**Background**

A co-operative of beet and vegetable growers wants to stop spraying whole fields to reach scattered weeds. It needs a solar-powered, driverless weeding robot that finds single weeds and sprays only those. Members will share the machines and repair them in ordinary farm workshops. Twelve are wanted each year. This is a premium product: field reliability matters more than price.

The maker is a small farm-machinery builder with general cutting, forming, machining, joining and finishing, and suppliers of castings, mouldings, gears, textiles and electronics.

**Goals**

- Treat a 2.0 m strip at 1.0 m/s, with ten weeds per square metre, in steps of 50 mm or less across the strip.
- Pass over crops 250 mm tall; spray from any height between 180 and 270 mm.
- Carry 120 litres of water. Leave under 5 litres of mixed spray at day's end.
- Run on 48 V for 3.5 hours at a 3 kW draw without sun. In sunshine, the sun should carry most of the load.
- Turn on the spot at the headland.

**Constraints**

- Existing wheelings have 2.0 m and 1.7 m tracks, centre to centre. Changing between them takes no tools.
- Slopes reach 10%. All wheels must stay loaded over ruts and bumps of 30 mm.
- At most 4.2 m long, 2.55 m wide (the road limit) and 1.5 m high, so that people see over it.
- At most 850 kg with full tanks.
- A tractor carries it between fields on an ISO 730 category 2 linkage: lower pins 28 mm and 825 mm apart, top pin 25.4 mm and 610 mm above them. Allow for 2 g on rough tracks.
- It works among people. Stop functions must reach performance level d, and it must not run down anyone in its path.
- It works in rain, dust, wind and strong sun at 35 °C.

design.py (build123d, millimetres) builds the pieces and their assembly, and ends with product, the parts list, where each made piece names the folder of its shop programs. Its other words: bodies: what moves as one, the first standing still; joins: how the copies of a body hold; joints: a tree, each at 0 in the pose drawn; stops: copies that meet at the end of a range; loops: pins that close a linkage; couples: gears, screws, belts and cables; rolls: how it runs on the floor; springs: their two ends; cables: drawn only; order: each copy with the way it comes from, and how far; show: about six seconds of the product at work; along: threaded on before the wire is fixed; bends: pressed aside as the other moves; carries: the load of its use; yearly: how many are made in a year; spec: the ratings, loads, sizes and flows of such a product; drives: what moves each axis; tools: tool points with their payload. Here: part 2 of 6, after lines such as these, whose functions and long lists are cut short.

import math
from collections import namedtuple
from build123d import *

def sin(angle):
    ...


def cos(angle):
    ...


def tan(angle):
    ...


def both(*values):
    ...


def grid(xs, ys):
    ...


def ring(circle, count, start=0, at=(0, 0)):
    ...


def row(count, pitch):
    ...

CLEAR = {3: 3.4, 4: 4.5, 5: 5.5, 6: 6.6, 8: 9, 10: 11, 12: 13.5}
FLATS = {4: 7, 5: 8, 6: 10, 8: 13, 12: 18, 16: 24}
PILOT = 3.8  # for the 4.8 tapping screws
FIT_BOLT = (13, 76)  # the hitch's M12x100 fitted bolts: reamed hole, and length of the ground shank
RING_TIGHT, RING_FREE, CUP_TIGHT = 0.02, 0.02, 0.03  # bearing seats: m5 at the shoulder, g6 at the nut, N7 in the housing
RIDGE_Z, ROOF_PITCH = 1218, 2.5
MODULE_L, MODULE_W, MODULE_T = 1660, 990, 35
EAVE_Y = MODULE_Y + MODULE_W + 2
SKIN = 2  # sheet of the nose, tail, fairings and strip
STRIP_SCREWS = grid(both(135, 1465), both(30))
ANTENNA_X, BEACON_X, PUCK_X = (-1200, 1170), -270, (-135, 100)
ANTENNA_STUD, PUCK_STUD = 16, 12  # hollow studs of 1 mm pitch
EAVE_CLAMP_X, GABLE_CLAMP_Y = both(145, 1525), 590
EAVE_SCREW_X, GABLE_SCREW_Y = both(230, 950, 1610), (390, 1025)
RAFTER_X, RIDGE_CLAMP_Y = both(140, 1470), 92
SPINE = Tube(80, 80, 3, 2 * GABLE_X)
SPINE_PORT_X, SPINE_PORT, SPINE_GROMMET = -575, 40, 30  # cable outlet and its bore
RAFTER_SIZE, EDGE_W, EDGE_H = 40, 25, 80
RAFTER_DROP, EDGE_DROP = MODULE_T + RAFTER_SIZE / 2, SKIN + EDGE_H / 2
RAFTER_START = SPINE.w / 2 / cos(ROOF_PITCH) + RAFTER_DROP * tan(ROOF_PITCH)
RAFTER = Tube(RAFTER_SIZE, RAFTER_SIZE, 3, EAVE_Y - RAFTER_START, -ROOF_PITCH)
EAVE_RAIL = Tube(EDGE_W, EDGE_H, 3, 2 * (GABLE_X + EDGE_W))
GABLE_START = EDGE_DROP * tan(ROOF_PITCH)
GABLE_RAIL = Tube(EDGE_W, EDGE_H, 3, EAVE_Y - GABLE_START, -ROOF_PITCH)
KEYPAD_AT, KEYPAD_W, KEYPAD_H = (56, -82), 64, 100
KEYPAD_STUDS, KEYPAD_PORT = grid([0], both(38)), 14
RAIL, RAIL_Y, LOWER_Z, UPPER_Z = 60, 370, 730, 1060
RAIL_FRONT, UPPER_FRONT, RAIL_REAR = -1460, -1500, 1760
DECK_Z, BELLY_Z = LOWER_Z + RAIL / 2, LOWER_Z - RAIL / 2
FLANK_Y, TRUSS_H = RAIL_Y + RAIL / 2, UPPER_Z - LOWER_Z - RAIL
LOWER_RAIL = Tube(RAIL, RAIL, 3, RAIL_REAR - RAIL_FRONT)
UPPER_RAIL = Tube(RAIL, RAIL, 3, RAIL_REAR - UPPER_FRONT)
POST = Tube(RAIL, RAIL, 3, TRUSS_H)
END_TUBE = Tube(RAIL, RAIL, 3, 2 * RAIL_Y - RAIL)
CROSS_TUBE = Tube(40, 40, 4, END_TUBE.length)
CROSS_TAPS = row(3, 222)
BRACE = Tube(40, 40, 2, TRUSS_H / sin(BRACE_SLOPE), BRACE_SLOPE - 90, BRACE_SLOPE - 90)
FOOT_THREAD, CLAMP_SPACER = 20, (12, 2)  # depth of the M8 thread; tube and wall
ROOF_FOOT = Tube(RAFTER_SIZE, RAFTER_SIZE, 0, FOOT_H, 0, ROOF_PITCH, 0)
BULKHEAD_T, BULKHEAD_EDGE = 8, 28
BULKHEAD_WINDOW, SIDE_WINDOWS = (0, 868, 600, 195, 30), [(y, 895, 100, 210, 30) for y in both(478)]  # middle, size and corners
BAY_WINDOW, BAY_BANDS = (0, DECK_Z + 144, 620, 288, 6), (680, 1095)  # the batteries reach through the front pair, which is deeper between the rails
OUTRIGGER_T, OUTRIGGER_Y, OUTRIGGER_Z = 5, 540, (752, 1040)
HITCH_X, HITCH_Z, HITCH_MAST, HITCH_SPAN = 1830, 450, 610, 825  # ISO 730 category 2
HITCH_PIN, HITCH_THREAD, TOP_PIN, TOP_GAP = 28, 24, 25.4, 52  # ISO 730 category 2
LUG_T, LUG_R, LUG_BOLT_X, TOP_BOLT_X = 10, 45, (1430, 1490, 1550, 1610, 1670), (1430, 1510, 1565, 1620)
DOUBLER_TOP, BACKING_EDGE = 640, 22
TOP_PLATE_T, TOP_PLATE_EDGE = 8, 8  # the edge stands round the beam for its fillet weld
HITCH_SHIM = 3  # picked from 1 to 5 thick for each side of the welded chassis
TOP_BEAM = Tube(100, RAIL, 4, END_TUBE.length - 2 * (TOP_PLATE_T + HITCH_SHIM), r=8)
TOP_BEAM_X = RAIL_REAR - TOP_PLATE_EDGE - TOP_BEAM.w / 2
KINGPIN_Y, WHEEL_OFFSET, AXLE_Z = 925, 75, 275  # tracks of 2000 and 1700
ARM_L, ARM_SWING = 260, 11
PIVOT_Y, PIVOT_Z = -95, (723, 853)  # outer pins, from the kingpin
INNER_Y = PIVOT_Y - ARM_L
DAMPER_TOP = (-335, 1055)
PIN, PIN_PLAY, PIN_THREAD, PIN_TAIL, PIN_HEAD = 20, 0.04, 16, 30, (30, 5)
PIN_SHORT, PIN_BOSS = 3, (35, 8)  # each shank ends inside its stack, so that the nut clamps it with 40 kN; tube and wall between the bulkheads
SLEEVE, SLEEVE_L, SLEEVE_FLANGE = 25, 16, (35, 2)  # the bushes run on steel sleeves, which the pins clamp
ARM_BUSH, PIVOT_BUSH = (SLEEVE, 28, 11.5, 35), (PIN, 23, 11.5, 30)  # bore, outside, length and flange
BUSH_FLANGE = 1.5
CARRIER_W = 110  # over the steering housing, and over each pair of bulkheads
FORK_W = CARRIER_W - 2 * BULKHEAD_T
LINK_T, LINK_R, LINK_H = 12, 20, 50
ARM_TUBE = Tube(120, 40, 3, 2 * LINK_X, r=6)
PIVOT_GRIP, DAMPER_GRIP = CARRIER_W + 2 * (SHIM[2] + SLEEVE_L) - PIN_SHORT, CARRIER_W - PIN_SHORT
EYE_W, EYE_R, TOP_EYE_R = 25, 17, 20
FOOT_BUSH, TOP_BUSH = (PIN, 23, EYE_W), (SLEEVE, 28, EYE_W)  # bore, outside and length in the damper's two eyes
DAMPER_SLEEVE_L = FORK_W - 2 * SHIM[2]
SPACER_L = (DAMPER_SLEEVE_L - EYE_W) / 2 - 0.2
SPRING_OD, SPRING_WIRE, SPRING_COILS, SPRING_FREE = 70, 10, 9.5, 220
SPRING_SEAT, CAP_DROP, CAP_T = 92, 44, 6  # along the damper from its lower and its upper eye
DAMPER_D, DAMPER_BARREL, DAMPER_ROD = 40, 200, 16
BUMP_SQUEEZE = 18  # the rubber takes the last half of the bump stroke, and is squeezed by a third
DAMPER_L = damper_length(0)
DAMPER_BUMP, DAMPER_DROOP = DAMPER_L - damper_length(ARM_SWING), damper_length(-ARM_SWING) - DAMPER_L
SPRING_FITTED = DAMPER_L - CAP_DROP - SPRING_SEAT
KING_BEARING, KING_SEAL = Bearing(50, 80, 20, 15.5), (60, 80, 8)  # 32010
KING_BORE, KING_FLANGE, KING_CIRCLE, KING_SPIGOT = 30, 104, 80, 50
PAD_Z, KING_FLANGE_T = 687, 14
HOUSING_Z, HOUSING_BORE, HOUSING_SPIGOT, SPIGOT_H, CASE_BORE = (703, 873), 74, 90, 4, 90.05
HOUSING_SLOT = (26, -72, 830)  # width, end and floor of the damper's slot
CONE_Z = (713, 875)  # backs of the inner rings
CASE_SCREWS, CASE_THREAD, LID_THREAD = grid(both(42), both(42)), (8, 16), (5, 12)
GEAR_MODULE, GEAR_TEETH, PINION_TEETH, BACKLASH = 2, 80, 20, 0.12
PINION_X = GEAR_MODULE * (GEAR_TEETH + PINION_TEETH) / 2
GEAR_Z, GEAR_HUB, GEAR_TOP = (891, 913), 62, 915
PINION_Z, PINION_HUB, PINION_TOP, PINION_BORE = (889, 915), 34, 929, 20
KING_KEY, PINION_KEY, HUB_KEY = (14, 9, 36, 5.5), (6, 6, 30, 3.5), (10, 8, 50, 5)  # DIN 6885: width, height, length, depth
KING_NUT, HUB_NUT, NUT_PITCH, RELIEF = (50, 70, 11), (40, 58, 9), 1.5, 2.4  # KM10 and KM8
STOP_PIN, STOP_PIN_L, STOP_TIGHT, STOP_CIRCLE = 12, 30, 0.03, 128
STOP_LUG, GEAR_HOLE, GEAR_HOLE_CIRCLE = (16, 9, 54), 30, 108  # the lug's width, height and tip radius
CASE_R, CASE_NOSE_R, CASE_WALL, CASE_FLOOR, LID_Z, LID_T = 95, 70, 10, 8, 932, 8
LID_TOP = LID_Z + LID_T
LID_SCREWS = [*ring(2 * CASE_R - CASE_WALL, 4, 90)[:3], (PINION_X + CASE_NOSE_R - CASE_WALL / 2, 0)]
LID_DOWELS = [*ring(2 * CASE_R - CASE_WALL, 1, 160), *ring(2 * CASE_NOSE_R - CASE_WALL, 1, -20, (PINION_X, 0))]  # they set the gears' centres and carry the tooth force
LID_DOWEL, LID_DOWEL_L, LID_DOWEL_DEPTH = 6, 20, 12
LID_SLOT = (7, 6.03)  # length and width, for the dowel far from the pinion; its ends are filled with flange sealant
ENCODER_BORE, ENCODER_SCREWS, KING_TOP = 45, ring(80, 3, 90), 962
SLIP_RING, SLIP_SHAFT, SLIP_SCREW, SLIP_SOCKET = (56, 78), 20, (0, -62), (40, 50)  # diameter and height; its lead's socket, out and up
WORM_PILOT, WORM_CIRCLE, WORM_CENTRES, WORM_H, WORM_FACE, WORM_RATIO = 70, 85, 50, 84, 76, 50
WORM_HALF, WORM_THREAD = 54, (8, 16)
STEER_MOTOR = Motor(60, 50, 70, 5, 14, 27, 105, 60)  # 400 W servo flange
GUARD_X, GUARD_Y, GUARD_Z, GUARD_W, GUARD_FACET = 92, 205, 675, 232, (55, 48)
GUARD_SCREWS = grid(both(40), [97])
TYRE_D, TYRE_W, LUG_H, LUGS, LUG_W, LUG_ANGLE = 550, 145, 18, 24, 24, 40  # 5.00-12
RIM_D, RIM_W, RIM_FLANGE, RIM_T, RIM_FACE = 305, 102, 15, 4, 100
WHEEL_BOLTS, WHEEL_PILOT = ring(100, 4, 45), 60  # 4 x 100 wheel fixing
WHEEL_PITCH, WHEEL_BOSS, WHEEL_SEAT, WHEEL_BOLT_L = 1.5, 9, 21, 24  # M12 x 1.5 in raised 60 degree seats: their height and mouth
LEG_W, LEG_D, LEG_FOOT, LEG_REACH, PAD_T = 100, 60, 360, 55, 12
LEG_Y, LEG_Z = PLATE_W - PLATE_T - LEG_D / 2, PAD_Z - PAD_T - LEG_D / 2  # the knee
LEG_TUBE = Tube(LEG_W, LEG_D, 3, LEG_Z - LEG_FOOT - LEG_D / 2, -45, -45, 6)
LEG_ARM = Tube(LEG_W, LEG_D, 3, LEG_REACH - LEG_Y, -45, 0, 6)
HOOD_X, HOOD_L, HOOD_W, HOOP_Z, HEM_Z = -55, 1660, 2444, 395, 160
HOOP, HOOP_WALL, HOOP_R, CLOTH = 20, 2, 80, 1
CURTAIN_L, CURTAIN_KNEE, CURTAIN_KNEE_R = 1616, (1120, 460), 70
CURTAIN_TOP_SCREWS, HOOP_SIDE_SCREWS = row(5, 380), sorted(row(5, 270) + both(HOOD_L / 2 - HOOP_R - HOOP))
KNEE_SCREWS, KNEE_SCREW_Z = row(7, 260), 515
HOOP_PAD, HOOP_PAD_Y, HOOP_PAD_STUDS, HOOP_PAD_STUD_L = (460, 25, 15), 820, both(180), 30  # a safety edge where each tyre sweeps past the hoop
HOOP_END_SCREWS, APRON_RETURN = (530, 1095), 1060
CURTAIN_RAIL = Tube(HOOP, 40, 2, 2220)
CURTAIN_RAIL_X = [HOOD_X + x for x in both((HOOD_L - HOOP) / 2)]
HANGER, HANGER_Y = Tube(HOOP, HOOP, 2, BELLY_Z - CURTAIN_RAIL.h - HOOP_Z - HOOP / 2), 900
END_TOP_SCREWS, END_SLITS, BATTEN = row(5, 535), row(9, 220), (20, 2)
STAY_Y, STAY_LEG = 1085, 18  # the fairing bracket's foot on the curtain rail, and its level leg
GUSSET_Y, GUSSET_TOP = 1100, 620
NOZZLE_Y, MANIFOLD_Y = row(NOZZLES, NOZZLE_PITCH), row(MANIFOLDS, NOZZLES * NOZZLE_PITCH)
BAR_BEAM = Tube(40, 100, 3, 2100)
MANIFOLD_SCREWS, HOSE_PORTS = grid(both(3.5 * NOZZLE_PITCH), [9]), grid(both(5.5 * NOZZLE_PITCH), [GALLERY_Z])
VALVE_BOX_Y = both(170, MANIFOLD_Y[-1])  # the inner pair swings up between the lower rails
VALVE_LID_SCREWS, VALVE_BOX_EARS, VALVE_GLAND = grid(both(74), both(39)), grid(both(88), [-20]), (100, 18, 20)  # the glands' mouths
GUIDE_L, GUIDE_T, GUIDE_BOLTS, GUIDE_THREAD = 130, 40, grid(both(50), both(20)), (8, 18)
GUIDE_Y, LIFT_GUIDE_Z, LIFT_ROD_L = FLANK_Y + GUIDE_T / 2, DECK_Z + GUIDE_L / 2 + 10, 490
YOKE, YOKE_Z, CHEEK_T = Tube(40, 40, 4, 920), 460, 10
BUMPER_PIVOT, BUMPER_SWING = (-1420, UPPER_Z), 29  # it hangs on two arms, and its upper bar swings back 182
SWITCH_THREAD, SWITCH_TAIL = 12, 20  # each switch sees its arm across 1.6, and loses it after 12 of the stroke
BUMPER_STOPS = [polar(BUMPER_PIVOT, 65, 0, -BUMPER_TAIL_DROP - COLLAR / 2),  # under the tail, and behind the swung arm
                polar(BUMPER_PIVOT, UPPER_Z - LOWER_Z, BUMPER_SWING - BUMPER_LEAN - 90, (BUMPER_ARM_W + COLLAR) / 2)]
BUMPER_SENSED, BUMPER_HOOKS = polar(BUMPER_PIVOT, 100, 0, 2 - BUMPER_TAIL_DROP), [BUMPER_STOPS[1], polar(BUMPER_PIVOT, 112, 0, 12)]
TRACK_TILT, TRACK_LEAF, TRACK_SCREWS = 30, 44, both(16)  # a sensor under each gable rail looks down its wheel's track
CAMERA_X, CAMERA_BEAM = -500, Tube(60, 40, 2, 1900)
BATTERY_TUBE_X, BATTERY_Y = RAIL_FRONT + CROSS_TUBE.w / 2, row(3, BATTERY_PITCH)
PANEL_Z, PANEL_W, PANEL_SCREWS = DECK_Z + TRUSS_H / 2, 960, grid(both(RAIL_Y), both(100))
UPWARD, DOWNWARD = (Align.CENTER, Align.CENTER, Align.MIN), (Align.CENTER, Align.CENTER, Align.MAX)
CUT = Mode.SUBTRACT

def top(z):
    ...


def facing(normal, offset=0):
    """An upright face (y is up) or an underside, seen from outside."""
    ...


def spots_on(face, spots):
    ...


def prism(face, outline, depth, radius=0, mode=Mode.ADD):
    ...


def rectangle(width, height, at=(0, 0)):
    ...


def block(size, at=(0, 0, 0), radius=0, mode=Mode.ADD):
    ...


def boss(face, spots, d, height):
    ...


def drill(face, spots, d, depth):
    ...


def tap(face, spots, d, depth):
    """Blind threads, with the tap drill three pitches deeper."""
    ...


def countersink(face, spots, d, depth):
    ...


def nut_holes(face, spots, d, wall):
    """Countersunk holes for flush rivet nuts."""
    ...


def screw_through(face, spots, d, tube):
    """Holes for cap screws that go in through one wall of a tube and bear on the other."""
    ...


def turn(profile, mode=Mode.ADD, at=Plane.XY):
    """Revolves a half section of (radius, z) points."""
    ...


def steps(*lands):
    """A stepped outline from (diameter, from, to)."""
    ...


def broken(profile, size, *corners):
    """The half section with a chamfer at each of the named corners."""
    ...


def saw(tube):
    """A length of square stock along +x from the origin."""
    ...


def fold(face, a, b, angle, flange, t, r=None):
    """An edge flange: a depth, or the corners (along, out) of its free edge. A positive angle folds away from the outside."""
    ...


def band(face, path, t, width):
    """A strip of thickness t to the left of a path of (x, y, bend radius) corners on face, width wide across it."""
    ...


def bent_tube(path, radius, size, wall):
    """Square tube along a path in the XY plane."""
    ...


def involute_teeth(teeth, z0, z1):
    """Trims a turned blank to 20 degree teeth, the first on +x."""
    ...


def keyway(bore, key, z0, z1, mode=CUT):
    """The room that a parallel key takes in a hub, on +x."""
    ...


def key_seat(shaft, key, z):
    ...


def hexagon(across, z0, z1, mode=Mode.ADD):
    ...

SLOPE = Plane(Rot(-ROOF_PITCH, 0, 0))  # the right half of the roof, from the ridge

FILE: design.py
def make_pilot_lamp():
    with BuildPart() as lamp:
        turn([(0, -20), *steps((8, -20, 0), (12, 0, 2)), (3, 4), (0, 4.5)])
    return lamp.part


def make_keypad():
    with BuildPart() as keypad:
        block((KEYPAD_W, KEYPAD_H, 6), radius=5)
        boss(top(6), grid(row(2, 28), row(4, 23)), 16, 2)
        boss(facing("-Z"), KEYPAD_STUDS, 4, 12)
        boss(facing("-Z"), [(0, 0)], KEYPAD_PORT - 2, 14)
    return keypad.part


# ================================================================ hood and curtains
EAVE_FACE = Plane(Pos(0, 0, RIDGE_Z) * SLOPE.location * facing("+Y", EAVE_Y + EDGE_W).location)
CURTAIN_SCREW_DROP = SKIN + EDGE_H - 25
CURTAIN_NAPE = EAVE_FACE.from_local_coords((0, -SKIN - EDGE_H - 15))
CURTAIN_FALL = Vector(0, *CURTAIN_KNEE) - CURTAIN_NAPE
KNEE_FACE = Plane(CURTAIN_NAPE + CURTAIN_FALL * ((KNEE_SCREW_Z - CURTAIN_NAPE.Z) / CURTAIN_FALL.Z), (-1, 0, 0), Vector(1, 0, 0).cross(CURTAIN_FALL))  # the cloth's inner face


def make_side_curtain():
    """Hangs from the eave rail and bellies out over the hoop."""
    head, nape = EAVE_FACE.from_local_coords((0, 20 - CURTAIN_SCREW_DROP)), CURTAIN_NAPE
    shoulder = (HOOD_W / 2 + CLOTH, HOOP_Z + HOOP / 2 + 10)
    with BuildPart() as curtain:
        band(facing("+X"), [(head.Y, head.Z), (nape.Y, nape.Z, 150), (*CURTAIN_KNEE, CURTAIN_KNEE_R), (*shoulder, 18), (shoulder[0], HOOP_Z - 25)], CLOTH, CURTAIN_L)
        drill(EAVE_FACE.offset(CLOTH), grid(CURTAIN_TOP_SCREWS, [-CURTAIN_SCREW_DROP]), CLEAR[5], CLOTH)
        drill(facing("+Y", shoulder[0] + CLOTH), grid(HOOP_SIDE_SCREWS, [HOOP_Z]), CLEAR[5], CLOTH)
        drill(KNEE_FACE.offset(CLOTH), grid(KNEE_SCREWS, [0]), CLEAR[5], CLOTH)
    return curtain.part


def make_curtain_gusset():
    """Closes each end of the side curtain's belly."""
    knee, foot = (CURTAIN_KNEE[0] + CLOTH, CURTAIN_KNEE[1] + CLOTH), HOOP_Z + HOOP / 2 + CLOTH
    with BuildPart() as gusset:
        with BuildSketch() as outline:
            Polygon((GUSSET_Y, foot), (HOOD_W / 2, foot), (HOOD_W / 2, foot + 10), knee, (knee[0], GUSSET_TOP), (GUSSET_Y, GUSSET_TOP), align=None)
            fillet(outline.vertices().sort_by_distance(knee)[0], CURTAIN_KNEE_R)
        extrude(amount=CLOTH)
    return gusset.part


APRON_H = HOOP_Z + HOOP / 2 - HEM_Z


def make_apron():
    end, r = HOOD_L / 2 + CLOTH, HOOP_R + HOOP / 2
    with BuildPart() as apron:
        band(top(HEM_Z + APRON_H / 2), [(-end, APRON_RETURN), (-end, HOOD_W / 2, r), (end, HOOD_W / 2, r), (end, APRON_RETURN)], CLOTH, APRON_H)
        drill(facing("+Y", HOOD_W / 2 + CLOTH), grid(HOOP_SIDE_SCREWS, [HOOP_Z]), CLEAR[5], CLOTH)
        drill(facing("+X", end + CLOTH), [(HOOP_END_SCREWS[1], HOOP_Z)], CLEAR[5], 2 * (end + CLOTH))
    return apron.part


END_SCREW_Z = BELLY_Z - CURTAIN_RAIL.h / 2


def make_end_curtain():
    """Slit below the hoop, so that the crop passes."""
    with BuildPart() as curtain:
        with BuildSketch():
            Polygon(*rectangle(CURTAIN_RAIL.length, BELLY_Z - HEM_Z, (0, (BELLY_Z + HEM_Z) / 2)), align=None)
            with Locations(*grid(END_SLITS, [HEM_Z])):
                SlotOverall(2 * (APRON_H - 2 * HOOP), 4, rotation=90, mode=CUT)
        extrude(amount=CLOTH)
        drill(top(CLOTH), [*grid(END_TOP_SCREWS, [END_SCREW_Z]), *grid(both(*HOOP_END_SCREWS), [HOOP_Z])], CLEAR[5], CLOTH)
        drill(top(CLOTH), [(y + stud, HOOP_Z) for y in both(HOOP_PAD_Y) for stud in HOOP_PAD_STUDS], CLEAR[4], CLOTH)
    return curtain.part


def batten(screws):
    with BuildPart() as strip:
        block((2 * screws[-1] + 50, *BATTEN), radius=3)
        drill(top(BATTEN[1]), grid(screws, [0]), CLEAR[5], BATTEN[1])
    return strip.part


def make_side_batten():
    return batten(CURTAIN_TOP_SCREWS)


def make_knee_batten():
    return batten(KNEE_SCREWS)


def make_end_batten():
    return batten(END_TOP_SCREWS)


HOOP_PATH = [((HOOP - HOOD_L) / 2, 0), ((HOOP - HOOD_L) / 2, (HOOD_W - HOOP) / 2), ((HOOD_L - HOOP) / 2, (HOOD_W - HOOP) / 2), ((HOOD_L - HOOP) / 2, 0)]


def make_hoop_half():
    with BuildPart() as hoop:
        bent_tube(HOOP_PATH, HOOP_R, HOOP, HOOP_WALL)
        drill(facing("+Y", HOOD_W / 2), grid(HOOP_SIDE_SCREWS, [0]), PILOT, HOOP_WALL)
        drill(facing("+X", HOOD_L / 2), grid(HOOP_END_SCREWS, [0]), PILOT, HOOP_WALL)
        drill(facing("-X", -HOOD_L / 2), [(-y, 0) for y in HOOP_END_SCREWS], PILOT, HOOP_WALL)
        drill(facing("+X", HOOD_L / 2), [(HOOP_PAD_Y + stud, 0) for stud in HOOP_PAD_STUDS], CLEAR[4], HOOD_L)
    return hoop.part


def make_hoop_pad():
    with BuildPart() as pad:
        block(HOOP_PAD)
        fillet(pad.edges().group_by(Axis.Z)[-1], 8)
        boss(facing("-Z"), grid(HOOP_PAD_STUDS, [0]), 4, HOOP_PAD_STUD_L)
    return pad.part


def plain(tube):
    with BuildPart() as length:
        saw(tube)
    return length.part


def make_hanger():
    return plain(HANGER)


def make_curtain_rail():
    middle = CURTAIN_RAIL.length / 2
    with BuildPart() as rail:
        saw(CURTAIN_RAIL)
        drill(facing("-Y", -HOOP / 2), [(middle + y, 0) for y in END_TOP_SCREWS], PILOT, CURTAIN_RAIL.wall)
        screw_through(facing("-Z", -CURTAIN_RAIL.h / 2), [(middle + y, 0) for y in both(RAIL_Y)], 8, CURTAIN_RAIL)
        drill(top(CURTAIN_RAIL.h / 2), [(middle + y, 0) for y in both(STAY_Y)], PILOT, CURTAIN_RAIL.wall)
    return rail.part


# ================================================================ wheel and guard
def make_tyre():
    r, w, bead, rim_w = TYRE_D / 2, TYRE_W / 2, RIM_D / 2, RIM_W / 2

    def casing(wall):
        crown = r - LUG_H - wall
        with BuildSketch(Plane.XZ) as section:
            with BuildLine():
                for side in (-1, 1):
                    heel, shoulder = (bead + RIM_FLANGE + 1, side * (rim_w - wall)), (r - 58, side * (w - 4 - wall))
                    Polyline((crown, 0), (crown, side * 24), (crown - 12, side * (w - 17 - wall / 2)), shoulder)
                    ThreePointArc(shoulder, (r - 80, side * (w - wall)), heel)
                    Polyline(heel, (bead, heel[1]), (bead, 0))
            make_face()
        return section.sketch

    with BuildPart() as lug:  # one bar of the chevron tread
        prism(facing("-Y", w), [(r - 52, w - 12), (r - 52, w - 2), (r - 12, w - 1), (r - 3, w / 2), (r - 3.3, -8), (r - LUG_H - 6, -8), (r - 52, w - 30)], 2 * w)
        lean = (w + 10) * tan(LUG_ANGLE) / 2
        prism(facing("+X"), [(-lean - LUG_W / 2, -4), (-lean + LUG_W / 2, -4), (lean + LUG_W / 3, w), (lean - LUG_W, w)], r + 1, mode=Mode.INTERSECT)
    lugs = [bar.rotate(Axis.Z, (k + half) * 360 / LUGS) for bar, half in ((lug.part, 0), (lug.part.mirror(Plane.XY), 0.5)) for k in range(LUGS)]
    with BuildPart() as tyre:
        revolve(casing(0), Axis.Z)
        revolve(casing(9), Axis.Z, mode=CUT)
        add(lugs)
    return tyre.part


def make_rim():
    r, w, t, face = RIM_D / 2, RIM_W / 2, 3, RIM_FACE - WHEEL_OFFSET
    seat = [(r + RIM_FLANGE, w + 8), (r + RIM_FLANGE, w), (r, w), (r, w - 20), (r - 18, w - 28)]
    back = [(r - 18 - t, w - 26), (r - t, w - 18), (r - t, w + t), (r + RIM_FLANGE - t, w + t + 1), (r + RIM_FLANGE - t, w + 8)]
    with BuildPart() as rim:
        turn([*seat, *[(x, -z) for x, z in seat[::-1]], *[(x, -z) for x, z in back[::-1]], *back])
        turn([(WHEEL_PILOT / 2 + 0.05, face), (72, face), (92, face + 14), (108, face + 14), (r - 19, face - 4), (r - 19, face + 1),
              (109, face + 14 + RIM_T), (91, face + 14 + RIM_T), (71, face + RIM_T), (WHEEL_PILOT / 2 + 0.05, face + RIM_T)])  # the dished disc
        boss(top(face + RIM_T), WHEEL_BOLTS, WHEEL_SEAT + 7, WHEEL_BOSS - RIM_T)
        with Locations(*spots_on(top(face + WHEEL_BOSS), WHEEL_BOLTS)):
            CounterSinkHole(CLEAR[12] / 2, WHEEL_SEAT / 2, WHEEL_BOSS, 60)
        with Locations(Pos(r - 10, 0, w - 24) * Rot(0, -30, 0)):  # valve
            Cylinder(4.5, 32, align=UPWARD)
    return rim.part


def make_wheel_bolt():
    """Its cone meets the seat's mouth on z = 0."""
    neck = (12 - WHEEL_SEAT) / 2 / tan(30)
    with BuildPart() as bolt:
        turn([(0, -WHEEL_BOLT_L), (5, -WHEEL_BOLT_L), (6, 1 - WHEEL_BOLT_L), (6, neck), *steps((WHEEL_SEAT, 0, 2)), (0, 2)])
        hexagon(17, 2, 14)
    return bolt.part


def make_steering_guard():
    wall, half, head = facing("+Y", GUARD_Y), GUARD_W / 2, LID_TOP - SKIN
    with BuildPart() as guard:
        prism(wall, [(-half, GUARD_Z), (-half, head), (half, head), (half, GUARD_Z)], -SKIN)
        reach = GUARD_Y - 2 * SKIN - GUARD_SCREWS[0][1] + 12
        fold(wall, (1 - half, head), (half - 1, head), 90, [(50, reach), (GUARD_W - 52, reach)], SKIN)
        fold(wall, (-half, GUARD_Z), (-half, head - 1), *GUARD_FACET, SKIN)
        fold(wall, (half, head - 1), (half, GUARD_Z), *GUARD_FACET, SKIN)
        drill(top(LID_TOP + SKIN), GUARD_SCREWS, CLEAR[6], SKIN)
    return guard.part


# ================================================================ roof frame and chassis
def on_top(tube, xs, start=0):
    return top(tube.h / 2), [(x - start, 0) for x in xs]


NUT_SEATS = {  # face, places and thread of the rivet nuts in each tube
    "Spine": [(top(SPINE.h / 2), [(SPINE.length / 2 + x, y) for x, y in STRIP_SCREWS], 5)],
    "Rafter": [(*on_top(RAFTER, [RIDGE_CLAMP_Y], RAFTER_START), 6)],
    "Eave rail": [(*on_top(EAVE_RAIL, xs, -EAVE_RAIL.length / 2), d) for xs, d in ((EAVE_SCREW_X, 5), (EAVE_CLAMP_X, 6))],
    "Gable rail": [(*on_top(GABLE_RAIL, ys, GABLE_START), d) for ys, d in ((GABLE_SCREW_Y, 5), ([GABLE_CLAMP_Y], 6))],
    "End post": [(*on_top(POST, [PANEL_Z + z for _, z in PANEL_SCREWS[:2]], DECK_Z), 5)],
    "Cross tube": [(*on_top(CROSS_TUBE, CROSS_TAPS, -CROSS_TUBE.length / 2), 8)],
    "Battery tube": [(*on_top(CROSS_TUBE, BATTERY_Y, -CROSS_TUBE.length / 2), 8)],
    "Yoke": [(*on_top(YOKE, CROSS_TAPS[::2], -YOKE.length / 2), 8)],
    "End tube": [(*on_top(END_TUBE, CROSS_TAPS[::2], -END_TUBE.length / 2), 8)],
    "Bar beam": [(facing("-Y", -BAR_BEAM.w / 2), [(BAR_BEAM.length / 2 + y + shift, z) for y in VALVE_BOX_Y for shift, z in VALVE_BOX_EARS], 5),
                 (facing("+Y", BAR_BEAM.w / 2), [(-BAR_BEAM.length / 2 - y - shift, z - BAR_BEAM.h / 2) for y in MANIFOLD_Y for shift, z in MANIFOLD_SCREWS], 5)],
}
SLEEVES = {  # outside, wall and length; welded in and dressed flush where a bolt would crush a hollow section
    "Rail sleeve": (13, 2, RAIL), "Bar sleeve": (20, 3, YOKE.h),
    "Rail plug": (25, 8, RAIL), "Hitch sleeve": (25, 6, RAIL)}  # these two go in solid and are drilled after welding, from the mating frame's jig; the hitch's holes are drilled under size, then reamed with the joint clamped
SLEEVE_SEATS = {  # face, places and kind of the sleeves in each tube
    "Lower rail": [(*on_top(LOWER_RAIL, (*CURTAIN_RAIL_X, CAMERA_X), RAIL_FRONT), "Rail plug"),
                   (facing("-Y", -RAIL / 2), [(BUMPER_STOPS[1][0] - RAIL_FRONT, BUMPER_STOPS[1][1] - LOWER_Z)], "Rail sleeve"),
                   (facing("-Y", -RAIL / 2), [(x - RAIL_FRONT, 0) for x in LUG_BOLT_X], "Hitch sleeve")],
    "Upper rail": [(*on_top(UPPER_RAIL, RAFTER_X, UPPER_FRONT), "Rail plug"),
                   (facing("-Y", -RAIL / 2), [(BUMPER_STOPS[0][0] - UPPER_FRONT, BUMPER_STOPS[0][1] - UPPER_Z)], "Rail sleeve"),
                   (facing("-Y", -RAIL / 2), [(x - UPPER_FRONT, 0) for x in (BUMPER_PIVOT[0], *TOP_BOLT_X)], "Hitch sleeve")],
    "Lift post": [(top(RAIL / 2), [(LIFT_GUIDE_Z - DECK_Z + z, x) for z, x in GUIDE_BOLTS], "Rail sleeve")],
    "Yoke": [(*on_top(YOKE, both(GUIDE_Y), -YOKE.length / 2), "Bar sleeve")],
}


def insert_holes(name, wall):
    for seat in NUT_SEATS.get(name, ()):
        nut_holes(*seat, wall)
    for face, spots, kind in SLEEVE_SEATS.get(name, ()):
        outside, _, length = SLEEVES[kind]
        drill(face, spots, outside, length)


def drilled(name, tube):
    with BuildPart() as length:
        saw(tube)
        insert_holes(name, tube.wall)
    return length.part


def sleeve(kind):
    outside, wall, length = SLEEVES[kind]
    return turned(steps((outside, -length, 0), (outside - 2 * wall, 0, -length)))


def make_rail_sleeve():
    return sleeve("Rail sleeve")


def make_rail_plug():
    return sleeve("Rail plug")


def make_hitch_sleeve():
    return sleeve("Hitch sleeve")


def make_bar_sleeve():
    return sleeve("Bar sleeve")


def make_spine():
    middle = SPINE.length / 2
    with BuildPart() as spine:
        saw(SPINE)
        insert_holes("Spine", SPINE.wall)
        drill(*on_top(SPINE, (*ANTENNA_X, BEACON_X), -middle), ANTENNA_STUD, SPINE.wall)
        drill(*on_top(SPINE, PUCK_X, -middle), PUCK_STUD, SPINE.wall)
        drill(facing("-Z", -SPINE.h / 2), [(middle + SPINE_PORT_X, 0)], SPINE_PORT, SPINE.wall)
    return spine.part


def make_rafter():
    return drilled("Rafter", RAFTER)


def make_eave_rail():
    middle = EAVE_RAIL.length / 2
    with BuildPart() as rail:
        saw(EAVE_RAIL)
        insert_holes("Eave rail", EAVE_RAIL.wall)
        drill(facing("-Y", -EDGE_W / 2), [(middle + HOOD_X + x, EDGE_DROP - CURTAIN_SCREW_DROP) for x in CURTAIN_TOP_SCREWS], PILOT, EDGE_W)
    return rail.part

def make_gable_rail():
    with BuildPart() as rail:
        saw(GABLE_RAIL)
        insert_holes("Gable rail", GABLE_RAIL.wall)
        drill(facing("-Z", -EDGE_H / 2), [(KINGPIN_Y + y - GABLE_START, 0) for y in TRACK_SCREWS], PILOT, GABLE_RAIL.wall)
    return rail.part


def make_roof_foot():
    with BuildPart() as foot:
        saw(ROOF_FOOT)
        tap(facing("-X"), [(0, 0)], 8, FOOT_THREAD)
    return foot.part


def make_clamp_spacer():
    with BuildPart() as spacer:
        Cylinder(CLAMP_SPACER[0] / 2, MODULE_T, align=UPWARD)
        drill(top(MODULE_T), [(0, 0)], CLAMP_SPACER[0] - 2 * CLAMP_SPACER[1], MODULE_T)
    return spacer.part


def make_lower_rail():
    return drilled("Lower rail", LOWER_RAIL)


def make_upper_rail():
    with BuildPart() as rail:
        saw(UPPER_RAIL)
        insert_holes("Upper rail", UPPER_RAIL.wall)
        drill(facing("-Y", -RAIL / 2), [(BUMPER_SENSED[0] - UPPER_FRONT, BUMPER_SENSED[1] - UPPER_Z)], SWITCH_THREAD, RAIL)  # M12 x 1 for the bumper's switch
    return rail.part


def make_lift_post():
    return drilled("Lift post", POST)


def make_end_post():
    return drilled("End post", POST)


def make_brace():
    return plain(BRACE)


def make_end_tube():
    return drilled("End tube", END_TUBE)


def make_cross_tube():
    return drilled("Cross tube", CROSS_TUBE)


def make_battery_tube():
    return drilled("Battery tube", CROSS_TUBE)


BULKHEAD_PINS = [(side * (KINGPIN_Y + y), z) for side in (-1, 1) for y, z in (*grid([INNER_Y], PIVOT_Z), DAMPER_TOP)]


def bulkhead(window, low, high):
    """Two at each axle carry the arms and dampers of both sides."""
    (pin_y, _), (_, upper_z), (top_y, top_z) = BULKHEAD_PINS[3:]
    notch, under = RAIL / 2 + 0.2, UPPER_Z - RAIL / 2
    half = [(RAIL_Y - notch, low), (RAIL_Y - notch, DECK_Z), (RAIL_Y + notch, DECK_Z), (RAIL_Y + notch, BELLY_Z - 5), (pin_y + BULKHEAD_EDGE, BELLY_Z - 5),
            (pin_y + BULKHEAD_EDGE, upper_z + 100), (top_y + BULKHEAD_EDGE, top_z - 30), (top_y + BULKHEAD_EDGE, top_z + BULKHEAD_EDGE),
            (RAIL_Y + notch, top_z + BULKHEAD_EDGE), (RAIL_Y + notch, under)]
    half += [(RAIL_Y - notch, under), (RAIL_Y - notch, high)] * (high > under)
    with BuildPart() as plate:
        with BuildSketch() as outline:
            Polygon(*half, *[(-y, z) for y, z in half[::-1]], align=None)
            fillet([corner for corner in outline.vertices() if abs(corner.X) > pin_y], 20)
            for y, z, *size in (window, *SIDE_WINDOWS):
                with Locations((y, z)):
                    RectangleRounded(*size, mode=CUT)
        extrude(amount=BULKHEAD_T)
        drill(top(BULKHEAD_T), BULKHEAD_PINS, PIN, BULKHEAD_T)
    return plate.part


def make_bulkhead():
    return bulkhead(BULKHEAD_WINDOW, BELLY_Z, UPPER_Z - RAIL / 2)


def make_front_bulkhead():
    return bulkhead(BAY_WINDOW, *BAY_BANDS)


def make_pivot_boss():
    """Welded between a pair of bulkheads and reamed with them, it takes the pin's clamping."""
    return turned(steps((PIN_BOSS[0], 0, FORK_W), (PIN, FORK_W, 0)))


def make_outrigger():
    """Closes each pair of bulkheads into a box, which takes the wheel's thrust to the rails."""
    low, high = OUTRIGGER_Z
    with BuildPart() as web:
        band(facing("+X"), [(FLANK_Y, low), (OUTRIGGER_Y, low, 8), (OUTRIGGER_Y, high, 8), (FLANK_Y, high)], OUTRIGGER_T, FORK_W - 0.2)
    return web.part


LUG_BOLTS, TOP_BOLTS = grid(LUG_BOLT_X, [LOWER_Z]), grid(TOP_BOLT_X, [UPPER_Z])
LUG_EDGE = RAIL / 2 - 2
LUG_FOOT = [(LUG_BOLT_X[2], LOWER_Z - 2 * LUG_EDGE), (HITCH_X - LUG_R, HITCH_Z - LUG_R), (HITCH_X + LUG_R, HITCH_Z - LUG_R), (HITCH_X + LUG_R, HITCH_Z + LUG_R), (RAIL_REAR, LOWER_Z + LUG_EDGE)]


def make_hitch_lug():
    """Bolted to both rails, so that the lower link's thrust bends neither."""
    front = LUG_BOLT_X[0] - RAIL / 2
    with BuildPart() as lug:
        prism(Plane.XY, [(front, UPPER_Z + LUG_EDGE), (front, LOWER_Z - LUG_EDGE), *LUG_FOOT, (TOP_BOLT_X[-1] + 40, UPPER_Z + LUG_EDGE)], LUG_T, 22)
        prism(Plane.XY, [(front + 55, DECK_Z + 15), (LUG_BOLT_X[-1] + 10, DECK_Z + 15), (front + 55, UPPER_Z - 10)], LUG_T, 22, CUT)
        drill(top(LUG_T), LUG_BOLTS + TOP_BOLTS, FIT_BOLT[0], LUG_T)
        drill(top(LUG_T), [(HITCH_X, HITCH_Z)], HITCH_THREAD + 0.5, LUG_T)
    return lug.part


def make_hitch_doubler():
    """Welded inside the lug, it doubles the plate round the overhung pin."""
    with BuildPart() as doubler:
        with BuildSketch() as outline:
            Polygon(*LUG_FOOT, align=None)
            offset(amount=-LUG_T, kind=Kind.INTERSECTION)
            split(bisect_by=Plane((0, DOUBLER_TOP, 0), z_dir=(0, -1, 0)))
            fillet(outline.vertices(), 12)
        extrude(amount=LUG_T, dir=(0, 0, 1))
        drill(top(LUG_T), [(HITCH_X, HITCH_Z)], HITCH_THREAD + 0.5, LUG_T)
    return doubler.part


def make_hitch_backing_plate():
    """Spreads the nuts' load over the sleeves and the rail's walls."""
    with BuildPart() as plate:
        block((LUG_BOLT_X[-1] - LUG_BOLT_X[0] + 2 * BACKING_EDGE, 2 * LUG_EDGE, TOP_PLATE_T), ((LUG_BOLT_X[0] + LUG_BOLT_X[-1]) / 2, LOWER_Z, 0), 8)
        drill(top(TOP_PLATE_T), LUG_BOLTS, FIT_BOLT[0], TOP_PLATE_T)
    return plate.part


def make_top_beam():
    return plain(TOP_BEAM)


def make_top_beam_plate():
    front = TOP_BOLT_X[0] - RAIL / 2
    with BuildPart() as plate:
        block((RAIL_REAR - front, TOP_BEAM.h + 2 * TOP_PLATE_EDGE, TOP_PLATE_T), ((RAIL_REAR + front) / 2, UPPER_Z, 0), 8)
        drill(top(TOP_PLATE_T), TOP_BOLTS, FIT_BOLT[0], TOP_PLATE_T)
    return plate.part


def make_hitch_shim():
    front = TOP_BOLT_X[0] - RAIL / 2
    with BuildPart() as shim:
        block((RAIL_REAR - front, 2 * LUG_EDGE, HITCH_SHIM), ((RAIL_REAR + front) / 2, UPPER_Z, 0), 8)
        drill(top(HITCH_SHIM), TOP_BOLTS, FIT_BOLT[0], HITCH_SHIM)
    return shim.part


def make_top_link_cheek():
    """Its pin's hole is at the origin."""
    root, half = TOP_BEAM_X + TOP_BEAM.w / 2 - HITCH_X, TOP_BEAM.h / 2 - TOP_BEAM.r
    with BuildPart() as cheek:
        with BuildSketch():
            Polygon((root, -half), (0, -RAIL / 2), (0, RAIL / 2), (root, half), align=None)
            Circle(RAIL / 2)
        extrude(amount=LUG_T)
        drill(top(LUG_T), [(0, 0)], TOP_PIN + 0.35, LUG_T)
    return cheek.part


def make_lower_link_pin():
    collar = HITCH_SPAN / 2 - FLANK_Y - LUG_T
    with BuildPart() as pin:
        turn(broken([(0, -44), *steps((HITCH_THREAD, -44, 0), (44, 0, collar), (HITCH_PIN, collar, 72)), (0, 72)], 3, (HITCH_PIN / 2, 72)))
        drill(facing("+X", HITCH_PIN / 2), [(0, collar + 55)], 12, HITCH_PIN)
    return pin.part


def make_fitted_bolt():
    """Its shank ends inside the last plate, so that the nut clamps the joint."""
    hole, shank = FIT_BOLT
    with BuildPart() as bolt:
        turn([(0, -100), (5.5, -100), (6, -99.5), (6, -shank), *steps((hole - 0.02, -shank, 0)), (0, 0)])
        hexagon(FLATS[12], 0, 7.7)
    return bolt.part


# ================================================================ suspension
def make_arm_link():
    with BuildPart() as link:
        with BuildSketch():
            SlotCenterToCenter(ARM_L, 2 * LINK_R)
            taper, level = ARM_L / 2 - LINK_R, ARM_TUBE.w / 2 + 8
            Polygon(*[(side * x, side * y) for side in (1, -1) for x, y in ((taper, LINK_R), (level, LINK_H / 2), (-level, LINK_H / 2), (-taper, LINK_R))], align=None)
        extrude(amount=LINK_T)
        drill(top(LINK_T), grid(both(ARM_L / 2), [0]), ARM_BUSH[1], LINK_T)
    return link.part


def make_arm_tube():
    return plain(ARM_TUBE)


def make_flanged_bush(size):
    """Drawn as pressed in; it is sold 0.05 over its seat."""
    bore, outside, length, flange = size
    with BuildPart() as bush:
        low = BUSH_FLANGE - length
        turn(broken([(bore / 2, low), *steps((outside, low, 0), (flange, 0, BUSH_FLANGE)), (bore / 2, BUSH_FLANGE)], 0.5, (outside / 2, low)))
    return bush.part


def make_plain_bush(size):
    """Drawn as pressed in; it is sold 0.05 over its seat."""
    bore, outside, length = size
    return turned(broken(steps((outside, -length / 2, length / 2), (bore, length / 2, -length / 2)), 0.5, *steps((outside, -length / 2, length / 2))))


def pin_section(grip):
    """Head, shank and threaded tail; the thread runs out inside the stack."""
    end, journal = -grip - PIN_TAIL, PIN - PIN_PLAY
    lands = steps((PIN_THREAD, end, -grip), (journal, -grip, 0), (PIN_HEAD[0], 0, PIN_HEAD[1]))
    section = broken([(0, end), *lands, (0, PIN_HEAD[1])], 1.4, (PIN_THREAD / 2, end))
    return broken(section, 0.5, (journal / 2, -grip), (PIN_HEAD[0] / 2, PIN_HEAD[1]))


def pin(grip):
    with BuildPart() as made:
        turn(pin_section(grip))
        with Locations(*[(0, y, PIN_HEAD[1] / 2) for y in both(PIN_HEAD[0] / 2)]):  # flats for a 24 mm spanner
            Box(PIN_HEAD[0], PIN_HEAD[0] - 24, PIN_HEAD[1], mode=CUT)
    return made.part


def make_pivot_pin():
    return pin(PIVOT_GRIP)


def make_damper_pin():
    return pin(DAMPER_GRIP)


SLEEVE_RUNS = SLEEVE - PIN_PLAY
PIVOT_SLEEVE_SECTION = broken(steps((SLEEVE_FLANGE[0], 0, SLEEVE_FLANGE[1]), (SLEEVE_RUNS, SLEEVE_FLANGE[1], SLEEVE_L), (PIN, SLEEVE_L, 0)),
                              0.3, (SLEEVE_RUNS / 2, SLEEVE_L))
DAMPER_SLEEVE_SECTION = broken(steps((SLEEVE_RUNS, 0, DAMPER_SLEEVE_L), (PIN, DAMPER_SLEEVE_L, 0)), 0.3, *steps((SLEEVE_RUNS, 0, DAMPER_SLEEVE_L)))
SPACER_SECTION = broken([(SLEEVE / 2 + 0.25, 0), *steps((32, 0, SPACER_L)), (SLEEVE / 2 + 0.25, SPACER_L)], 0.5, *steps((32, 0, SPACER_L)))
CAP_SECTION = broken([(6.25, -4), *steps((SPRING_OD - 2 * SPRING_WIRE - 2, -4, 0), (SPRING_OD + 4, 0, CAP_T)), (6.25, CAP_T)], 1,
                     (SPRING_OD / 2 - SPRING_WIRE - 1, -4), (SPRING_OD / 2 + 2, CAP_T))


def turned(section):
    with BuildPart() as piece:
        turn(section)
    return piece.part


def make_pivot_sleeve():
    return turned(PIVOT_SLEEVE_SECTION)


def make_damper_sleeve():
    """Spans the fork and takes all the pin's clamping; the eye and its two spacers stay free on it."""
    return turned(DAMPER_SLEEVE_SECTION)


def make_damper_spacer():
    return turned(SPACER_SECTION)


def make_spring_cap():
    return turned(CAP_SECTION)


def coil(outside, wire, fitted):
    return turned([(outside / 2 - wire, 0), *steps((outside, 0, fitted)), (outside / 2 - wire, fitted)])


def make_suspension_spring():
    return coil(SPRING_OD, SPRING_WIRE, SPRING_FITTED)


def eye(width, radius, bore, z=0):
    face = facing("+X", width / 2)
    boss(face.offset(-width), [(0, z)], 2 * radius, width)
    drill(face, [(0, z)], bore, width)


PISTON_TOP, ROD_SHOULDER = DAMPER_BARREL - 12 - DAMPER_DROOP, DAMPER_L - CAP_DROP - 4


def make_damper_body():
    floor = PISTON_TOP - 14 - DAMPER_BUMP
    with BuildPart() as body:
        turn([(0, 10.5), *steps((20, 10.5, 34), (DAMPER_D, 40, SPRING_SEAT - 6), (SPRING_OD + 4, SPRING_SEAT - 6, SPRING_SEAT),
                                (SPRING_OD - 2 * SPRING_WIRE - 2, SPRING_SEAT, SPRING_SEAT + 6), (DAMPER_D, SPRING_SEAT + 6, DAMPER_BARREL),
                                (DAMPER_ROD + 0.1, DAMPER_BARREL, DAMPER_BARREL - 12), (DAMPER_D - 6, DAMPER_BARREL - 12, floor)), (0, floor)])
        eye(EYE_W, EYE_R, FOOT_BUSH[1])
    return body.part


def make_damper_rod():
    end = ROD_SHOULDER + 4 + CAP_T + 14
    return turned([(0, PISTON_TOP - 14), *steps((DAMPER_D - 6.1, PISTON_TOP - 14, PISTON_TOP), (DAMPER_ROD, PISTON_TOP, ROD_SHOULDER), (12, ROD_SHOULDER, end)), (0, end)])


def make_bump_rubber():
    low = DAMPER_BARREL + DAMPER_BUMP - BUMP_SQUEEZE
    return turned([(DAMPER_ROD / 2, low), (13, low), (18, ROD_SHOULDER), (DAMPER_ROD / 2, ROD_SHOULDER)])


def make_damper_eye():
    with BuildPart() as end:
        boss(top(CAP_T - CAP_DROP), [(0, 0)], 22, CAP_DROP - CAP_T - 11)
        eye(EYE_W, TOP_EYE_R, TOP_BUSH[1])
        drill(facing("-Z", CAP_T - CAP_DROP), [(0, 0)], 12, 17)
    return end.part


# ================================================================ steering head
def make_bearing_cup(size):
    """A taper roller bearing's outer ring, its back on z = 0."""
    middle = (size.bore + size.outside) / 4
    return turned(broken([(middle + 2, 0), *steps((size.outside, 0, size.cup)), (size.outside / 2 - 1.5, size.cup)], 0.8, (size.outside / 2, 0)))


def make_bearing_cone(size):
    """The inner ring with its band of rollers, its back at the bearing's full width."""
    middle, bore = (size.bore + size.outside) / 4, size.bore / 2
    race = [(middle + 1.97 + (size.outside / 2 - 3.5 - middle) * z / size.cup, z) for z in (2, size.cup)]
    return turned(broken([(bore, 0), (bore + 4, 0), (bore + 4, 2), *race, (middle, size.cup + 2), (middle, size.width), (bore, size.width)], 0.8, (bore, size.width)))


def make_shaft_seal(size):
    shaft, outside, width = size[0] / 2, size[1] / 2, size[2]
    return turned([(shaft + 2, 0), (outside - 0.6, 0), (outside, 0.8), (outside, width - 0.8), (outside - 0.6, width), (outside - 2.6, width), (outside - 2.6, 2.2),
                   (shaft + 2.6, 2.2), (shaft + 2.6, width - 0.5), (shaft + 1.6, width - 0.5), (shaft, width - 2), (shaft, width - 2.5), (shaft + 1.6, 2.2), (shaft, 0.9), (shaft, 0.4)])


def make_ring_nut(size):
    thread, outside, height = size
    with BuildPart() as nut:
        turn([(thread / 2, 0), (outside / 2 - 4, 0), (outside / 2, 2.5), (outside / 2, height), (thread / 2, height)])
        with PolarLocations(outside / 2, 4):
            Box(5, 6, height, align=UPWARD, mode=CUT)
    return nut.part


def make_key(size):
    width, height, length, _ = size
    with BuildPart() as key:
        with BuildSketch():
            SlotOverall(length, width)
        extrude(amount=height)
        chamfer(key.edges().group_by(Axis.Z)[0] + key.edges().group_by(Axis.Z)[-1], 0.5)
    return key.part


KING_CUP_Z, KING_CUP_SEAT = (CONE_Z[0] + KING_BEARING.width, CONE_Z[1] - KING_BEARING.width), KING_BEARING.outside - CUP_TIGHT


def make_steering_housing():
    (low, high), half, nose = HOUSING_Z, CARRIER_W / 2, PIVOT_Y - LINK_R
    with BuildPart() as housing:
        with BuildSketch(facing("+X", -half)) as side:
            Polygon((half, low), (half, high), (nose, high), (nose, high - 2 * LINK_R), (-half, high - 2 * LINK_R - 20),
                    (-half, low + 2 * LINK_R + 20), (nose, low + 2 * LINK_R), (nose, low), align=None)
            fillet(side.vertices().group_by(Axis.X)[0] + side.vertices().group_by(Axis.X)[1], 15)
        extrude(amount=CARRIER_W)
        boss(top(high), [(0, 0)], HOUSING_SPIGOT, SPIGOT_H)
        bore = [(0, low), *steps((KING_CUP_SEAT, low, KING_CUP_Z[0]), (HOUSING_BORE, *KING_CUP_Z), (KING_CUP_SEAT, KING_CUP_Z[1], high + SPIGOT_H)), (0, high + SPIGOT_H)]
        turn(bore, CUT)
        for z, way in ((low, 1), (high + SPIGOT_H, -1)):  # lead-ins for the rings
            turn([(0, z), (KING_CUP_SEAT / 2 + 1, z), (KING_CUP_SEAT / 2, z + way), (0, z + way)], CUT)
        width, end, floor = HOUSING_SLOT
        prism(top(floor), rectangle(width, 80, (0, end - 40)), high - floor, 8.5, CUT)
        drill(facing("+X", half), grid([PIVOT_Y], PIVOT_Z), PIN, CARRIER_W)
        tap(top(high), CASE_SCREWS, *CASE_THREAD)
    return housing.part


KING_THREAD = (GEAR_TOP + 2, GEAR_TOP + KING_NUT[2] + 3)
KING_KEY_Z = (CONE_Z[1] + GEAR_TOP) / 2
KING_LANDS = [(KING_SEAL[0], PAD_Z + KING_FLANGE_T, CONE_Z[0]), (KING_BEARING.bore + RING_TIGHT, CONE_Z[0], KING_CUP_Z[0]), (KING_BEARING.bore - RING_FREE, KING_CUP_Z[0], GEAR_TOP - 1)]
KINGPIN_SECTION = broken(broken([
    (KING_BORE / 2, PAD_Z - 5),
    *steps((KING_SPIGOT - 0.04, PAD_Z - 5, PAD_Z), (KING_FLANGE, PAD_Z, PAD_Z + KING_FLANGE_T), *KING_LANDS,
           (KING_NUT[0] - RELIEF, GEAR_TOP - 1, KING_THREAD[0]), (KING_NUT[0], *KING_THREAD), (ENCODER_BORE, KING_THREAD[1], KING_TOP)),
    (KING_BORE / 2, KING_TOP)],
    1, (KING_SPIGOT / 2 - 0.02, PAD_Z - 5), *steps((KING_FLANGE, PAD_Z, PAD_Z + KING_FLANGE_T)), (KING_SEAL[0] / 2, CONE_Z[0]), (ENCODER_BORE / 2, KING_TOP)),
    1.2, (KING_NUT[0] / 2, KING_THREAD[1]))
KING_SCREWS, KING_DOWEL = ring(KING_CIRCLE, 6), [(0, KING_CIRCLE / 2)]


def make_kingpin():
    with BuildPart() as kingpin:
        turn(KINGPIN_SECTION)
        flange = top(PAD_Z + KING_FLANGE_T)
        countersink(flange, KING_SCREWS, 8, KING_FLANGE_T)
        drill(flange, KING_DOWEL, 8, KING_FLANGE_T)
        key_seat(KING_BEARING.bore, KING_KEY, KING_KEY_Z)
    return kingpin.part


GEAR_OD, PINION_OD = (GEAR_MODULE * (teeth + 2) for teeth in (GEAR_TEETH, PINION_TEETH))
GEAR_BORE = KING_BEARING.bore + 0.01  # H6
GEAR_SECTION = broken([(GEAR_BORE / 2, CONE_Z[1]), *steps((GEAR_HUB, CONE_Z[1], GEAR_Z[0]), (GEAR_OD, *GEAR_Z), (GEAR_HUB, GEAR_Z[1], GEAR_TOP)), (GEAR_BORE / 2, GEAR_TOP)],
                      0.8, *steps((GEAR_OD, *GEAR_Z), (GEAR_BORE, CONE_Z[1], GEAR_TOP)))
PINION_SECTION = broken([(PINION_BORE / 2, PINION_Z[0]), *steps((PINION_OD, *PINION_Z), (PINION_HUB, PINION_Z[1], PINION_TOP)), (PINION_BORE / 2, PINION_TOP)],
                        0.8, *steps((PINION_OD, *PINION_Z)), (PINION_BORE / 2, PINION_TOP))
GEAR_HOLES, GEAR_STOP = ring(GEAR_HOLE_CIRCLE, 8, 90)[1:], (0, STOP_CIRCLE / 2)
SET_SCREW_Z = (PINION_Z[1] + PINION_TOP) / 2


def make_steering_gear():
    with BuildPart() as gear:
        turn(GEAR_SECTION)
        drill(top(GEAR_Z[1]), GEAR_HOLES, GEAR_HOLE, GEAR_Z[1] - GEAR_Z[0])
        drill(top(GEAR_Z[1]), [GEAR_STOP], STOP_PIN - STOP_TIGHT, GEAR_Z[1] - GEAR_Z[0])
        keyway(KING_BEARING.bore, KING_KEY, CONE_Z[1], GEAR_TOP)
        involute_teeth(GEAR_TEETH, *GEAR_Z)
    return gear.part


def make_pinion():
    with BuildPart() as pinion:
        turn(PINION_SECTION)
        keyway(PINION_BORE, PINION_KEY, PINION_Z[0], PINION_TOP)
        drill(facing("+Y", PINION_HUB / 2), [(0, SET_SCREW_Z)], 6, PINION_HUB / 2)
        involute_teeth(PINION_TEETH, *PINION_Z)
    return pinion.part


def egg(face, shrink):
    """The gear case's plan: two circles and their tangents."""
    big, small = CASE_R - shrink, CASE_NOSE_R - shrink
    lean = math.degrees(math.asin((CASE_R - CASE_NOSE_R) / PINION_X))
    with BuildSketch(face) as plan:
        Circle(big)
        with Locations((PINION_X, 0)):
            Circle(small)
        Polygon(*[(x + r * sin(lean), side * r * cos(lean)) for x, r, side in ((0, big, 1), (0, big, -1), (PINION_X, small, -1), (PINION_X, small, 1))], align=None)
    return plan.sketch


def case_floor(face):
    """The room's plan round the lug that the gear's pin meets, just past each end of the steering's range."""
    width, _, tip = STOP_LUG
    with BuildSketch(face) as plan:
        add(egg(Plane.XY, CASE_WALL))
        Polygon(*rectangle(CASE_R - tip, width, (-(CASE_R + tip) / 2, 0)), align=None, mode=CUT)
        fillet(plan.vertices().group_by(Axis.X)[0], 10.5)
    return plan.sketch


def make_gear_case():
    floor = HOUSING_Z[1] + CASE_FLOOR
    with BuildPart() as case:
        extrude(egg(top(HOUSING_Z[1]), 0), amount=LID_Z - HOUSING_Z[1])
        extrude(egg(top(floor + STOP_LUG[1]), CASE_WALL), amount=LID_Z - floor - STOP_LUG[1], mode=CUT)
        extrude(case_floor(top(floor)), amount=STOP_LUG[1], mode=CUT)
        drill(top(floor), [(0, 0)], CASE_BORE, CASE_FLOOR)
        countersink(top(floor), CASE_SCREWS, 8, CASE_FLOOR)
        tap(top(LID_Z), LID_SCREWS, *LID_THREAD)
        drill(top(LID_Z), LID_DOWELS, LID_DOWEL, LID_DOWEL_DEPTH)
        drill(top(LID_Z), LID_DOWELS, LID_DOWEL - 0.3, LID_DOWEL_DEPTH + 1)
    return case.part


WORM_SCREWS = ring(WORM_CIRCLE, 4, 45, (PINION_X, 0))
LID_EARS = [(GUARD_X + x, side * y) for x, y in GUARD_SCREWS for side in (-1, 1)]


def lid_slot(face):
    """The far dowel's slot points at the near one, so it stops the lid from turning whatever their distance."""
    (x, y), (near_x, near_y) = LID_DOWELS
    with BuildSketch(face) as slot:
        with Locations((x, y)):
            SlotOverall(*LID_SLOT, rotation=math.degrees(math.atan2(near_y - y, near_x - x)))
    return slot.sketch


def make_gear_lid():
    with BuildPart() as lid:
        extrude(egg(top(LID_Z), 0), amount=LID_T)
        block((2 * GUARD_SCREWS[1][0] + 26, 2 * GUARD_SCREWS[1][1] + 26, LID_T), (GUARD_X, 0, LID_Z), 12)
        for spots, d in (([(0, 0)], ENCODER_BORE + 3), ([(PINION_X, 0)], WORM_PILOT), (WORM_SCREWS, CLEAR[8]), (LID_SCREWS, CLEAR[5]),
                         ([*ENCODER_SCREWS, SLIP_SCREW], 4), (LID_EARS, 6), (LID_DOWELS[1:], LID_DOWEL)):
            drill(top(LID_TOP), spots, d, LID_T)
        extrude(lid_slot(top(LID_Z)), amount=LID_T, mode=CUT)
    return lid.part


def make_kingpin_plug():
    """Seals the bore, and drives the slip ring's shaft without loading it."""
    return turned(steps((KING_BORE + 10, 3, 0), (KING_BORE, 0, -14), (SLIP_SHAFT, -14, 3)))


def make_slip_ring_housing():
    """Stands over the kingpin's end, on a torque arm that reaches down to the gear lid."""
    (across, height), foot, reach = SLIP_RING, LID_TOP - KING_TOP, SLIP_SCREW[1]
    with BuildPart() as housing:
        boss(top(5), [(0, 0)], across, height - 5)
        prism(facing("+X", -10), [(0, 8), (reach + 10, 8), (reach + 10, foot + 3), (reach - 8, foot + 3), (reach - 8, foot), (reach + 13, foot), (reach + 13, 5), (0, 5)], 20)
        boss(facing("-X"), [(0, SLIP_SOCKET[1])], 22, SLIP_SOCKET[0])
        turn([(0, 5), *steps((SLIP_SHAFT + 0.1, 5, 10), (40.1, 10, height - 4)), (0, height - 4)], CUT)
        drill(top(foot + 3), [SLIP_SCREW], CLEAR[4], 3)
    return housing.part


def make_slip_ring_rotor():
    end = SLIP_RING[1] - 4.2
    return turned([(0, 0), *steps((13, 0, -12), (SLIP_SHAFT, -12, 10.2), (40, 10.2, end)), (0, end)])


def make_encoder_housing():
    with BuildPart() as housing:
        turn([(26.05, 0), *steps((90, 0, 3), (68, 3, 18), (52.1, 18, 14), (62, 14, 4)), (26.05, 4)])
        drill(top(3), ENCODER_SCREWS, CLEAR[4], 3)
        boss(facing("-X", -32), [(0, 11)], 12, 14)  # socket
    return housing.part


def make_encoder_sleeve():
    return turned([(ENCODER_BORE / 2, 0.5), *steps((52, 0.5, 4.2), (61, 4.2, 13.8), (52, 13.8, 18.2), (58, 18.2, 22)), (ENCODER_BORE / 2, 22)])


def make_motor_stator(size):
    """Flange face on z = 0, shaft toward +z."""
    body, back = size.flange - 4, -size.length
    with BuildPart() as stator:
        block((size.flange, size.flange, 8), (0, 0, -8), 6)
        turn([(0, back), *steps((body, back, -8), (size.pilot, -8, 3)), (0, 3)])
        block((26, size.socket, 28), (0, size.socket / 2, back + 6), 3)  # socket
        turn([(0, back), *steps((size.shaft + 1.1, back, back + 12), (body / 2 + 2, back + 12, -14), (size.shaft + 1.1, -14, 3)), (0, 3)], CUT)
        drill(Plane.XY, ring(size.circle, 4, 45), CLEAR[size.hole], 8)
    return stator.part


def make_motor_rotor(size, tail=0):
    back = -size.length
    with BuildPart() as rotor:
        turn([(0, back + 1), *steps((size.shaft + 1, back + 1, back + 12.2), (size.flange / 2 - 1, back + 12.2, -14.2), (size.shaft + 1, -14.2, 3), (size.shaft, 3, size.reach)), (0, size.reach)])
        keyway(size.shaft, (5, 5, 0, 3), 8, size.reach, Mode.ADD)
        if tail:
            boss(top(back - tail), [(0, 0)], 14, tail + 1)
    return rotor.part


def input_bore(size, face):
    """Where a motor's keyed shaft enters, from face downward along the motor's own axis."""
    drill(face, [(0, 0)], size.shaft, size.reach - 3)
    prism(face, rectangle(size.shaft / 2 + 2.3, 5, (size.shaft / 4 + 1.15, 0)), 3 - size.reach, mode=CUT)


WORM_FLANGE = Plane((WORM_FACE, WORM_CENTRES, WORM_H / 2), (0, 1, 0), (1, 0, 0))  # looks at the motor


def make_worm_housing():
    with BuildPart() as housing:
        prism(Plane.XY, rectangle(2 * WORM_HALF, WORM_HALF + WORM_CENTRES + 34, (0, (WORM_CENTRES + 34 - WORM_HALF) / 2)), WORM_H, 10)
        prism(WORM_FLANGE, rectangle(STEER_MOTOR.flange, STEER_MOTOR.flange), -30, 6)
        boss(facing("-Z"), [(0, 0)], WORM_PILOT, 4)
        turn([(0, -4), *steps((40.1, -4, 30), (90, 30, 54), (40.1, 54, 76)), (0, 76)], CUT)
        turn([(0, 0), *steps((STEER_MOTOR.pilot, 0, -4), (22.1, -4, -6), (25.1, -6, -32), (19, -32, -88), (14.1, -88, -100)), (0, -100)], CUT, WORM_FLANGE)
        drill(facing("-Z"), ring(WORM_CIRCLE, 4, 45), *WORM_THREAD)
        drill(WORM_FLANGE, ring(STEER_MOTOR.circle, 4, 45), STEER_MOTOR.hole, 12)
    return housing.part


def make_worm_wheel():
    low, shoulder = PINION_Z[0] + 1 - LID_TOP, PINION_TOP - LID_TOP
    with BuildPart() as wheel:
        turn([(0, low), *steps((PINION_BORE, low, shoulder), (25, shoulder, -4), (40, -4, 30.2), (82, 30.2, 53.8), (40, 53.8, 75)), (0, 75)])
        keyway(PINION_BORE, PINION_KEY, low + 2, low + 2 + PINION_KEY[2], Mode.ADD)
    return wheel.part


def make_worm():
    with BuildPart() as worm:
        turn([(0, -4.2), *steps((22, -4.2, -6.2), (25, -6.2, -31.8), (17, -31.8, -87.8), (14, -87.8, -99.8)), (0, -99.8)])
        input_bore(STEER_MOTOR, top(-4.2))
    return worm.part


# ================================================================ leg and hub
def make_leg_tube():
    return plain(LEG_TUBE)


def make_leg_arm():
    with BuildPart() as arm:
        saw(LEG_ARM)
        drill(top(LEG_D / 2), [(-LEG_Y, 0)], KING_SPIGOT - 10, LEG_ARM.wall)  # cable way
    return arm.part

def make_leg_cap():
    with BuildPart() as cap:
        block((LEG_W - 3, LEG_D - 3, LEG_ARM.wall), radius=4.5)
    return cap.part
